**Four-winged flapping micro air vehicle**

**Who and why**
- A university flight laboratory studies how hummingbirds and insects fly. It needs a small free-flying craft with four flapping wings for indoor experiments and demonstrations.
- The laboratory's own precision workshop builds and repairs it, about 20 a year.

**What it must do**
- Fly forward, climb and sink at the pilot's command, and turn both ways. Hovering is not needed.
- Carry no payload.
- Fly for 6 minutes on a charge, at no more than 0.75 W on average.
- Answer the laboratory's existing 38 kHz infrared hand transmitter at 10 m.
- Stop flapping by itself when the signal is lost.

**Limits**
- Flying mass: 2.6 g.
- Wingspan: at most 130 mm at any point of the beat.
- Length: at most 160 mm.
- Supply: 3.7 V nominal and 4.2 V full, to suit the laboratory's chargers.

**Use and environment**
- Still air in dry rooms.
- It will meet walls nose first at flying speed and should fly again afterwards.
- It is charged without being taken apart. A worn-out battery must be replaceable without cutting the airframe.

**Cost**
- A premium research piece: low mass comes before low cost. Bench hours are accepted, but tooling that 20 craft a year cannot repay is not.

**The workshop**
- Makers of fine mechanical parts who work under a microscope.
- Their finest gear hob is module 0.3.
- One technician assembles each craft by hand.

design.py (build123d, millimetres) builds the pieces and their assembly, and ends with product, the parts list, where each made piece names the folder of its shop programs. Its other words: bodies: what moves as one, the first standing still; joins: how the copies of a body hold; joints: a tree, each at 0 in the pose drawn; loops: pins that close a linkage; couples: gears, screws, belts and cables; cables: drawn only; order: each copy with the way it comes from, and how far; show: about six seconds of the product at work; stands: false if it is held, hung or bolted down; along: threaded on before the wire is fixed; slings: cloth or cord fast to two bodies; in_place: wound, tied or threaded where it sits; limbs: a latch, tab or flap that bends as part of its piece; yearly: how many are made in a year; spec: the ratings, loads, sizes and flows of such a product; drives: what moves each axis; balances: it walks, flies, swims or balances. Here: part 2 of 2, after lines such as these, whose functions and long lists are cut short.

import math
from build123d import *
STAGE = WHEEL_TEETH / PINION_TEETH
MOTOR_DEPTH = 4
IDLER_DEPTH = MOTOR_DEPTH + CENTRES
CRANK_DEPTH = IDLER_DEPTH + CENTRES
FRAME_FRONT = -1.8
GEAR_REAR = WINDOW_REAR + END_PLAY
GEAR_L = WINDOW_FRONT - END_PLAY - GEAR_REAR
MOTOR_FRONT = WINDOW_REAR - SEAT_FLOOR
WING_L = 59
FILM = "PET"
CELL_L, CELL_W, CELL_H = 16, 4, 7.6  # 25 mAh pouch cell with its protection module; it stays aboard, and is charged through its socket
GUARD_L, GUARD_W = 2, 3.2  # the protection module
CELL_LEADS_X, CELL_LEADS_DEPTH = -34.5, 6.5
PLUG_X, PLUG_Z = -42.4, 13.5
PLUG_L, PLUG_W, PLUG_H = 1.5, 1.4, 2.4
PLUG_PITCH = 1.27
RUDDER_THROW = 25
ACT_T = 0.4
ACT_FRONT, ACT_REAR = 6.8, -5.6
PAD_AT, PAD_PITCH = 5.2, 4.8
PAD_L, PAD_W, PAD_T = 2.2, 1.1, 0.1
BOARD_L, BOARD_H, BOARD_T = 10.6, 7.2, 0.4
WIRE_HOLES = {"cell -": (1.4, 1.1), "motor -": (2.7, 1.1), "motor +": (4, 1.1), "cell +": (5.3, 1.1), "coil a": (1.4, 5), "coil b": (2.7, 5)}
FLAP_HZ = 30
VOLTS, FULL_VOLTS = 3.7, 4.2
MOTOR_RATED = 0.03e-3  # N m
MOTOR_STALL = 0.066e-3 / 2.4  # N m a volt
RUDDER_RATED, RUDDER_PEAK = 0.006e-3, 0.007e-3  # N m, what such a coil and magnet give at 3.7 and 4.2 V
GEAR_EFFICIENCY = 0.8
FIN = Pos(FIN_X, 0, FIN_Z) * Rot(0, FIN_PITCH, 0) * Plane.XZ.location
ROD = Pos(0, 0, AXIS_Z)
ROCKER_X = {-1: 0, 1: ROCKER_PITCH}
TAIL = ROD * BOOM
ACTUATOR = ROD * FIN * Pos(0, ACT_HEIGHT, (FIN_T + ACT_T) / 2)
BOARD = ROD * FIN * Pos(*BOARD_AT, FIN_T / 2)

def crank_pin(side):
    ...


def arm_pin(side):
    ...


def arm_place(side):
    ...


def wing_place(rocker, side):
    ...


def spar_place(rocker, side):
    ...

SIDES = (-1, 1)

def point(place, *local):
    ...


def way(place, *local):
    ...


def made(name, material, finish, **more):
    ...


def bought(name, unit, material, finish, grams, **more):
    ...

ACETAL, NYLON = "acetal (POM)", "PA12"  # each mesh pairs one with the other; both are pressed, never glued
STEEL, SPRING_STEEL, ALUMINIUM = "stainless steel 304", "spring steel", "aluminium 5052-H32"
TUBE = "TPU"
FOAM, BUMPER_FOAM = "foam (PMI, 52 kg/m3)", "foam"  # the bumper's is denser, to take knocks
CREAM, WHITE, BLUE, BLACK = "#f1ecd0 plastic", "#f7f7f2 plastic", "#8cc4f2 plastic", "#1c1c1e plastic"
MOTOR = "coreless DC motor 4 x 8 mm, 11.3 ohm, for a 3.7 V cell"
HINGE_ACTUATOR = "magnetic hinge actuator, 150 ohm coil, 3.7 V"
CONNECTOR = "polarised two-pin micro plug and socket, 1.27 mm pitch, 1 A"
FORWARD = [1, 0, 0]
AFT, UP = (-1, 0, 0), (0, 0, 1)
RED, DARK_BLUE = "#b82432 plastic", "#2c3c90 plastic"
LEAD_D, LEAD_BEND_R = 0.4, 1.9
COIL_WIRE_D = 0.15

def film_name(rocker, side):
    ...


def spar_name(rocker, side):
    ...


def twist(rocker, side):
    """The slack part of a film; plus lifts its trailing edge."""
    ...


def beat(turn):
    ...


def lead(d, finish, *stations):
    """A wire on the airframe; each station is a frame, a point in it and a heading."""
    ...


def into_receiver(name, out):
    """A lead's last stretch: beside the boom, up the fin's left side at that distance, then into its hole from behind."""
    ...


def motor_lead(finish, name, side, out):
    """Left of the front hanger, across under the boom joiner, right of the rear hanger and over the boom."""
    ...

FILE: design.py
def cell_lead(finish, side):
    x, z = CELL_LEADS_X + side * 0.5, PLUG_Z + side * PLUG_PITCH / 2
    return lead(LEAD_D, finish, (ROD, (x, GUARD_W - CELL_W / 2, -CELL_LEADS_DEPTH), (0, 1, 0)), (ROD, (x, CELL_W / 2 + 1.2, 2.2 - CELL_LEADS_DEPTH), UP),
                (ROD, (x, 1, PLUG_Z - 6), (0, -0.2, 1)), (ROD, (PLUG_X + 3, -PLUG_W / 2, z), AFT), (ROD, (PLUG_X, -PLUG_W / 2, z), AFT))


def supply_lead(finish, name, side, out):
    z, y = PLUG_Z + side * PLUG_PITCH / 2, 2.2 - side * 0.4
    return lead(LEAD_D, finish, (ROD, (PLUG_X, PLUG_W / 2, z), FORWARD), (ROD, (CELL_LEADS_X - 2 + side * 0.5, y, PLUG_Z - 4), (0, 0, -1)),
                (ROD, (PLUG_X - 2, out - 1.4, 5.4), (-1, 0, -0.3)), *into_receiver(name, out))


def coil_lead(name, side, *turns):
    """Its slack lies on the fin, from turn to turn."""
    x, y = WIRE_HOLES[name]
    return lead(COIL_WIRE_D, "copper", (BOARD, (x, y, BOARD_T), UP), (BOARD, (x + 0.4, y + 1.2, BOARD_T + 0.8), (0.5, 1, 0)),
                *[(ACTUATOR, turn, (0, 1, 0)) for turn in turns], (ACTUATOR, (ACT_FRONT + 0.6, side * PAD_PITCH / 2, 0.5), AFT),
                (ACTUATOR, (PAD_AT + 0.5, side * PAD_PITCH / 2, ACT_T / 2 + PAD_T + COIL_WIRE_D / 2), AFT))


product = {
    "name": "Four-winged flapping micro air vehicle",
    "yearly": 20,
    "pieces": {
        **made("Gear frame", "ABS", CREAM),
        **made("Bush", ACETAL, WHITE),
        **made("Idler pin", STEEL, "stainless steel"),
        **made("Motor saddle", "ABS", CREAM),
        **made("Motor pinion", ACETAL, WHITE),
        **made("Idler wheel", NYLON, WHITE),
        **made("Idler pinion", ACETAL, WHITE),
        **made("Crank wheel", NYLON, WHITE),
        **made("Crankshaft", SPRING_STEEL, "steel"),
        **made("Crank eye", NYLON, WHITE),
        **made("Link end", NYLON, WHITE),
        **made("Link rod", ALUMINIUM, "aluminium"),
        **made("Link stop", TUBE, WHITE),
        **made("Rocker", "ABS", CREAM),
        **made("Pivot bush", ACETAL, WHITE),
        **made("Rocker arm", SPRING_STEEL, "steel"),
        **made("Collar", TUBE, WHITE),
        **made("Left wing film", FILM, "#d9d5d0 plastic", flexible=True),
        **made("Right wing film", FILM, "#d9d5d0 plastic", flexible=True),
        **made("Lower root tape", FILM, WHITE, flexible=True),
        **made("Upper root tape", FILM, WHITE, flexible=True),
        **made("Cell strap", FILM, "clear", flexible=True),
        **made("Pod", FOAM, BLUE),
        **made("Pod hanger", FOAM, BLUE),
        **made("Nose cap", "ABS", WHITE),
        **made("Bumper", BUMPER_FOAM, "#f2dc3c plastic"),
        **made("Boom joiner", "ABS", WHITE),
        **made("Tail mount", "ABS", WHITE),
        **made("Fin foot", "ABS", WHITE),
        **made("Tail packing", FOAM, BLUE),
        **made("Tailplane", FOAM, BLUE),
        **made("Fin", FOAM, BLACK),
        **made("Rudder", FOAM, BLACK),
        **made("Receiver board", "FR4", "#a82030 plastic"),
        **bought("Fuselage rod", "pultruded carbon rod 0.5 x 49", "carbon fibre", BLACK, 0.015),
        **bought("Tail boom", "pultruded carbon rod 0.5 x 57", "carbon fibre", BLACK, 0.017),
        **bought("Fin post", "pultruded carbon rod 0.5 x 18", "carbon fibre", BLACK, 0.006),
        **bought("Spar", "pultruded carbon rod 0.3 x 57", "carbon fibre", BLACK, 0.006),
        **bought("Motor can", MOTOR, "steel", "nickel", 0.43),
        **bought("Motor shaft", MOTOR, "steel", "steel", 0.03),
        **bought("Cell", "lithium polymer cell 3.7 V 25 mAh, 16 C, with protection module", "lithium polymer pouch", "aluminium", 0.81),
        **bought("Cell socket", CONNECTOR, "PA6", BLACK, 0.012),
        **bought("Lead plug", CONNECTOR, "PA6", BLACK, 0.012),
        **bought("Actuator fixed leaf", HINGE_ACTUATOR, "PA6", "#2a2a2c plastic", 0.04),
        **bought("Actuator moving leaf", HINGE_ACTUATOR, "PA6", "#2a2a2c plastic", 0.035),
        **bought("Actuator coil", HINGE_ACTUATOR, "copper", "copper", 0.119),
        **bought("Actuator magnet", HINGE_ACTUATOR, "neodymium", "nickel", 0.02),
        **bought("Centring magnet", HINGE_ACTUATOR, "neodymium", "nickel", 0.006),
        **bought("Actuator pad", HINGE_ACTUATOR, "copper", "brass", 0.002),
        **bought("Infrared sensor", "infrared receiver module 38 kHz TSOP75338W, 2.5 to 5.5 V", "epoxy", BLACK, 0.05),
    },
    "bodies": {
        "airframe": ["Gear frame-1"],
        "rotor": ["Motor shaft-1", "Motor pinion-1"],
        "idler": ["Idler wheel-1", "Idler pinion-1"],
        "crank": ["Crank wheel-1", "Crankshaft-1", "Collar-3", "Link stop-1", "Link stop-2", "Link stop-3"],
        "rear link": ["Crank eye-1", "Link end-1", "Link rod-1"],
        "front link": ["Link end-2", "Link end-3", "Link rod-2"],
        "rear wings": ["Rocker-1", "Pivot bush-1", "Rocker arm-1", "Collar-1", "Link stop-4", "Spar-1", "Spar-2", "Right wing film-1", "Left wing film-1"],
        "front wings": ["Rocker-2", "Pivot bush-2", "Rocker arm-2", "Collar-2", "Link stop-5", "Spar-3", "Spar-4", "Right wing film-2", "Left wing film-2"],
        "rudder": ["Rudder-1", "Actuator moving leaf-1", "Actuator magnet-1"],
    },
    "joins": [
        *[["Gear frame-1", other, "press"] for other in ("Bush-1", "Bush-2")],
        ["Idler pin-1", "Link stop-6", "press"],
        ["Motor pinion-1", "Motor shaft-1", "press"],
        ["Idler wheel-1", "Idler pinion-1", "press"],
        *[["Crankshaft-1", other, "press"] for other in ("Crank wheel-1", "Collar-3", "Link stop-1", "Link stop-2", "Link stop-3")],
        *[["Link rod-1", other, "press"] for other in ("Crank eye-1", "Link end-1")],
        *[["Link rod-2", other, "press"] for other in ("Link end-2", "Link end-3")],
        *[[f"Rocker arm-{k}", other, "press"] for k in (1, 2) for other in (f"Collar-{k}", f"Link stop-{k + 3}")],
        *[[f"Rocker-{k}", f"Pivot bush-{k}", "press"] for k in (1, 2)],
        ["Fuselage rod-1", "Collar-4", "press"],
        *[["Fuselage rod-1", other, "glue"] for other in ("Gear frame-1", "Nose cap-1", "Boom joiner-1")],
        ["Nose cap-1", "Bumper-1", "glue"],
        *[["Motor can-1", other, "glue"] for other in ("Gear frame-1", "Motor saddle-1")],
        *[["Boom joiner-1", other, "glue"] for other in ("Motor saddle-1", "Pod hanger-1", "Pod hanger-2", "Lower root tape-1", "Tail boom-1")],
        *[[f"Rocker-{k}", other, "glue"] for k in (1, 2) for other in (f"Rocker arm-{k}", f"Spar-{2 * k - 1}", f"Spar-{2 * k}")],
        *[[film_name(r, s), spar_name(r, s), "glue"] for r in SIDES for s in SIDES],
        *[[film_name(r, s), f"{'Lower' if r == s else 'Upper'} root tape-1", "glue"] for r in SIDES for s in SIDES],
        ["Lower root tape-1", "Upper root tape-1", "glue"],
        *[["Pod-1", f"Pod hanger-{k}", "glue"] for k in (1, 2)],
        *[["Cell strap-1", other, "glue"] for other in ("Pod-1", "Cell-1")],  # a contact adhesive that peels
        *[["Tail boom-1", other, "glue"] for other in ("Tail mount-1", "Fin foot-1", "Tail packing-1")],
        *[["Tailplane-1", other, "glue"] for other in ("Tail mount-1", "Fin foot-1", "Tail packing-1", "Spar-5", "Spar-6")],
        *[["Fin post-1", other, "glue"] for other in ("Fin foot-1", "Actuator fixed leaf-1")],
        *[["Fin-1", other, "glue"] for other in ("Fin post-1", "Fin foot-1", "Actuator fixed leaf-1", "Receiver board-1")],
        ["Tail mount-1", "Receiver board-1", "glue"],
        ["Rudder-1", "Actuator moving leaf-1", "glue"],
        *[["Actuator fixed leaf-1", f"{other}-{k}", "glue"] for other in ("Centring magnet", "Actuator pad") for k in (1, 2)],  # they come fixed to the bought actuator
        ["Infrared sensor-1", "Receiver board-1", "solder"],
    ],
    "joints": [
        {"name": "crank", "type": "hinge", "on": "airframe", "moves": "crank", "at": point(ROD, FRAME_FRONT, 0, -CRANK_DEPTH), "axis": FORWARD},
        {"name": "idler", "type": "hinge", "on": "airframe", "moves": "idler", "at": point(ROD, GEAR_REAR + GEAR_L / 2, 0, -IDLER_DEPTH), "axis": FORWARD},
        {"name": "motor", "type": "hinge", "on": "airframe", "moves": "rotor", "at": point(ROD, MOTOR_FRONT, 0, -MOTOR_DEPTH), "axis": FORWARD},
        *[{"name": f"{name} rocker", "type": "hinge", "on": "airframe", "moves": f"{name} wings", "at": point(ROD, ROCKER_X[s], 0, 0), "axis": FORWARD} for name, s in (("rear", -1), ("front", 1))],
        *[{"name": f"{name} crank pin", "type": "hinge", "on": "crank", "moves": f"{name} link", "at": list(crank_pin(s)), "axis": FORWARD} for name, s in (("rear", -1), ("front", 1))],
        {"name": "rudder", "type": "hinge", "on": "airframe", "moves": "rudder", "at": point(ACTUATOR, 0, 0, 0), "axis": way(ACTUATOR, 0, 1, 0), "range": [-RUDDER_THROW, RUDDER_THROW]},
    ],
    "loops": [{"between": [f"{name} link", f"{name} wings"], "at": list(arm_pin(s)), "axis": FORWARD} for name, s in (("rear", -1), ("front", 1))],
    "couples": [
        {"follows": "idler", "drive": "crank", "ratio": -STAGE, "between": ["Idler pinion-1", "Crank wheel-1"]},
        {"follows": "motor", "drive": "idler", "ratio": -STAGE, "between": ["Motor pinion-1", "Idler wheel-1"]},
    ],
    "drives": [
        {"joint": "crank", "by": ["Motor can-1", "Motor shaft-1"], "rated": MOTOR_RATED * STAGE**2 * GEAR_EFFICIENCY, "peak": MOTOR_STALL * VOLTS * STAGE**2 * GEAR_EFFICIENCY, "speed": 360 * FLAP_HZ, "brake": False},
        {"joint": "rudder", "by": ["Actuator fixed leaf-1", "Actuator moving leaf-1"], "rated": RUDDER_RATED, "peak": RUDDER_PEAK, "speed": 600, "brake": False},
    ],
    # One rail: the cell, 3.7 V, 0.15 A in flight and 0.4 A at most; its protection module, cell leads, socket and plug, supply leads, receiver J1. The plug is the switch.
    # Motor: 0.12 A at 30 beats a second and 0.33 A stalled, from the receiver's low-side transistor Q1 (0.63 A) on U1's timer output, with flywheel diode and
    # suppression capacitor, by the red and blue motor leads. At 3.7 V it gives 0.9 mN m at the crank at that rate, where the wings take 0.5 to 0.7 on average.
    # Rudder coil: 18 mA either way, from two port pins of the controller U1, by two enamelled wires to the actuator's pads.
    # Infrared sensor: 1 mA through a filter of 100 ohm and 10 uF, soldered on the receiver, to U1's interrupt pin. From the left it is reached by the room's reflections.
    # No brakes, encoders or stop button: U1 starts only at zero throttle and stops the motor a second after the last signal; at 2.7 V its brown-out reset lets R1 do so.
    # U1 is programmed through four pads on the receiver's open back. All leads are soldered to the receiver before it is glued to the foam.
    # The leads are tacked to the rear hanger, the boom and the fin with dots of glue, which are not drawn
    "cables": [
        cell_lead(RED, 1), cell_lead(DARK_BLUE, -1),
        supply_lead(RED, "cell +", 1, 2), supply_lead(DARK_BLUE, "cell -", -1, 3.5),
        motor_lead(RED, "motor +", -1, 2.5), motor_lead(DARK_BLUE, "motor -", 1, 3),
        coil_lead("coil a", -1, (8.6, -3.8, 0.7)), coil_lead("coil b", 1, (11.5, -4.4, 0.7), (9.3, -2.2, 0.1), (11, 0.6, 0.1)),
    ],
    "order": [
        {"group": "crank", "steps": [
            {"put": ["Crankshaft-1"]},
            {"put": ["Link stop-1"], "in_place": "threaded"},  # the elastic rings are worked round the wire's bends
            {"put": ["Crank eye-1"], "along": "Crankshaft-1"},
            {"put": ["Link stop-2"], "in_place": "threaded"},
            {"put": ["Link stop-3"], "from": [1, 0, 0], "travel": 5},
            {"put": ["Link rod-1"], "from": list((arm_pin(-1) - crank_pin(-1)).normalized()), "travel": 4},
            {"put": ["Link end-1"], "from": list((arm_pin(-1) - crank_pin(-1)).normalized()), "travel": 4}]},
        {"put": ["Gear frame-1"]},
        {"put": ["Bush-1"], "from": [1, 0, 0], "travel": 5},
        {"put": ["Bush-2"], "from": [-1, 0, 0], "travel": 8},
        {"put": ["Fuselage rod-1"], "from": [1, 0, 0], "travel": 25},
        # Each arm is glued with its pin in a hole beside a dummy rod, which keeps the two parallel
        *[step for k, r in enumerate(SIDES, 1) for step in (
            {"group": f"rocker {k}", "steps": [
                {"put": [f"Rocker-{k}"]},
                {"put": [f"Pivot bush-{k}"], "from": [r, 0, 0], "travel": 5},
                {"put": [f"Rocker arm-{k}"], "from": way(arm_place(r), 1, 0, 0), "travel": 5},
                {"put": [f"Link stop-{k + 3}"], "from": [1, 0, 0], "travel": 5},
                *[{"put": [spar_name(r, s)], "from": way(spar_place(r, s), 0, 0, 1), "travel": 6} for s in SIDES]]},
            {"put": [f"@rocker {k}"], "from": [1, 0, 0], "travel": 40})],
        {"put": ["Collar-4"], "from": [1, 0, 0], "travel": 40},
        # The wheel is held in the window by its disc, and a shim behind its hub takes the push and sets the end play
        {"put": ["Crank wheel-1"], "from": [0, -1, 0], "travel": 12},
        {"put": ["@crank"], "from": [1, 0, 0], "travel": 14},
        {"group": "idler", "steps": [{"put": ["Idler wheel-1"]}, {"put": ["Idler pinion-1"], "from": [1, 0, 0], "travel": 5}]},
        {"put": ["@idler"], "path": [[0, 0, 1], [0, -14, 0]]},
        {"put": ["Idler pin-1"], "from": [-1, 0, 0], "travel": 12},
        {"put": ["Link stop-6"], "from": [1, 0, 0], "travel": 1},
        {"group": "front link", "steps": [
            {"put": ["Link rod-2"]},
            {"put": ["Link end-3"], "from": list((crank_pin(1) - arm_pin(1)).normalized()), "travel": 4},
            {"put": ["Link end-2"], "from": list((arm_pin(1) - crank_pin(1)).normalized()), "travel": 4}]},
        {"put": ["@front link"], "from": [1, 0, 0], "travel": 8},
        {"put": ["Collar-1", "Collar-2", "Collar-3"], "from": [1, 0, 0], "travel": 6},
        {"group": "motor", "steps": [{"put": ["Motor can-1", "Motor shaft-1"]}, {"put": ["Motor pinion-1"], "from": [1, 0, 0], "travel": 5}]},
        {"put": ["@motor"], "from": [-1, 0, 0], "travel": 12},
        {"put": ["Motor saddle-1"], "from": [-1, 0, 0], "travel": 6},
        {"put": ["Boom joiner-1"], "from": [-1, 0, 0], "travel": 10},
        # Each film is carried flat on a suction plate, and laid on its spar and its tape
        *[step for tape, hand in (("Lower", 1), ("Upper", -1)) for step in (
            {"put": [f"{tape} root tape-1"], "from": [0, 0, 1], "travel": 10},
            *[{"put": [film_name(hand * s, s)], "path": [way(wing_place(hand * s, s), 0, 0, 1), way(wing_place(hand * s, s), 0, s * WING_L, 0)]} for s in SIDES])],
        {"group": "pod", "steps": [
            {"put": ["Pod-1"]},
            {"put": ["Pod hanger-1", "Pod hanger-2"], "from": [0, 0, 1], "travel": 5},
            {"put": ["Cell-1"], "from": [0, 1, 0], "travel": 8},
            {"put": ["Cell strap-1"], "from": [0, 1, 0], "travel": 8}]},
        {"put": ["@pod"], "from": [0, 0, -1], "travel": 25},
        {"group": "tailplane", "steps": [{"put": ["Tailplane-1"]}, {"put": ["Spar-5", "Spar-6"], "from": way(TAIL, 0, 0, -1), "travel": 6}]},
        {"group": "tail", "steps": [
            {"put": ["Tail boom-1"]},
            {"put": ["Tail mount-1"], "from": way(TAIL, -1, 0, 0), "travel": 40},
            {"put": ["Fin foot-1"], "from": way(TAIL, -1, 0, 0), "travel": 30},
            {"put": ["Tail packing-1"], "from": way(TAIL, 0, 0, 1), "travel": 6},
            {"put": ["@tailplane"], "from": way(TAIL, 0, 0, 1), "travel": 6},
            {"put": ["Fin post-1"], "from": way(FIN, 0, 1, 0), "travel": 6},
            {"put": ["Fin-1"], "from": way(FIN, 0, 1, 0), "travel": 20},
            {"put": ["Actuator fixed leaf-1", "Actuator moving leaf-1", "Actuator coil-1", "Actuator magnet-1", "Centring magnet-1", "Centring magnet-2", "Actuator pad-1", "Actuator pad-2"], "from": [0, -1, 0], "travel": 35},
            {"put": ["Rudder-1"], "from": [0, 1, 0], "travel": 35}]},
        # The flats of mount and foot are held in line on the boom, and then in line with the joiner's sides, while the glue sets
        {"put": ["@tail"], "from": way(TAIL, -1, 0, 0), "travel": 10},
        {"group": "receiver", "steps": [{"put": ["Receiver board-1"]}, {"put": ["Infrared sensor-1"], "from": [0, -1, 0], "travel": 5}]},
        {"put": ["@receiver"], "from": [0, -1, 0], "travel": 35},
        {"put": ["Nose cap-1"], "from": [1, 0, 0], "travel": 6},
        {"put": ["Bumper-1"], "from": [1, 0, 0], "travel": 10},
        {"put": ["Cell socket-1", "Lead plug-1"], "from": [0, 0, 1], "travel": 10},  # the socket comes on the cell's leads, and is plugged in last
    ],
    "slings": [[f"{tape} root tape-1", "rear wings", "front wings"] for tape in ("Lower", "Upper")],  # their folds are the roots' hinges
    "limbs": [twist(rocker, side) for rocker in SIDES for side in SIDES],
    "show": [beat(turn) for turn in range(0, 1081, 30)],
    "stands": False,
    "balances": True,
    "spec": {"grams": 2.6, "volts": VOLTS, "watts": 0.75, "run_hours": 0.1, "loads": [{"joint": "crank", "newton_metres": MOTOR_STALL * FULL_VOLTS * STAGE**2}]},
}
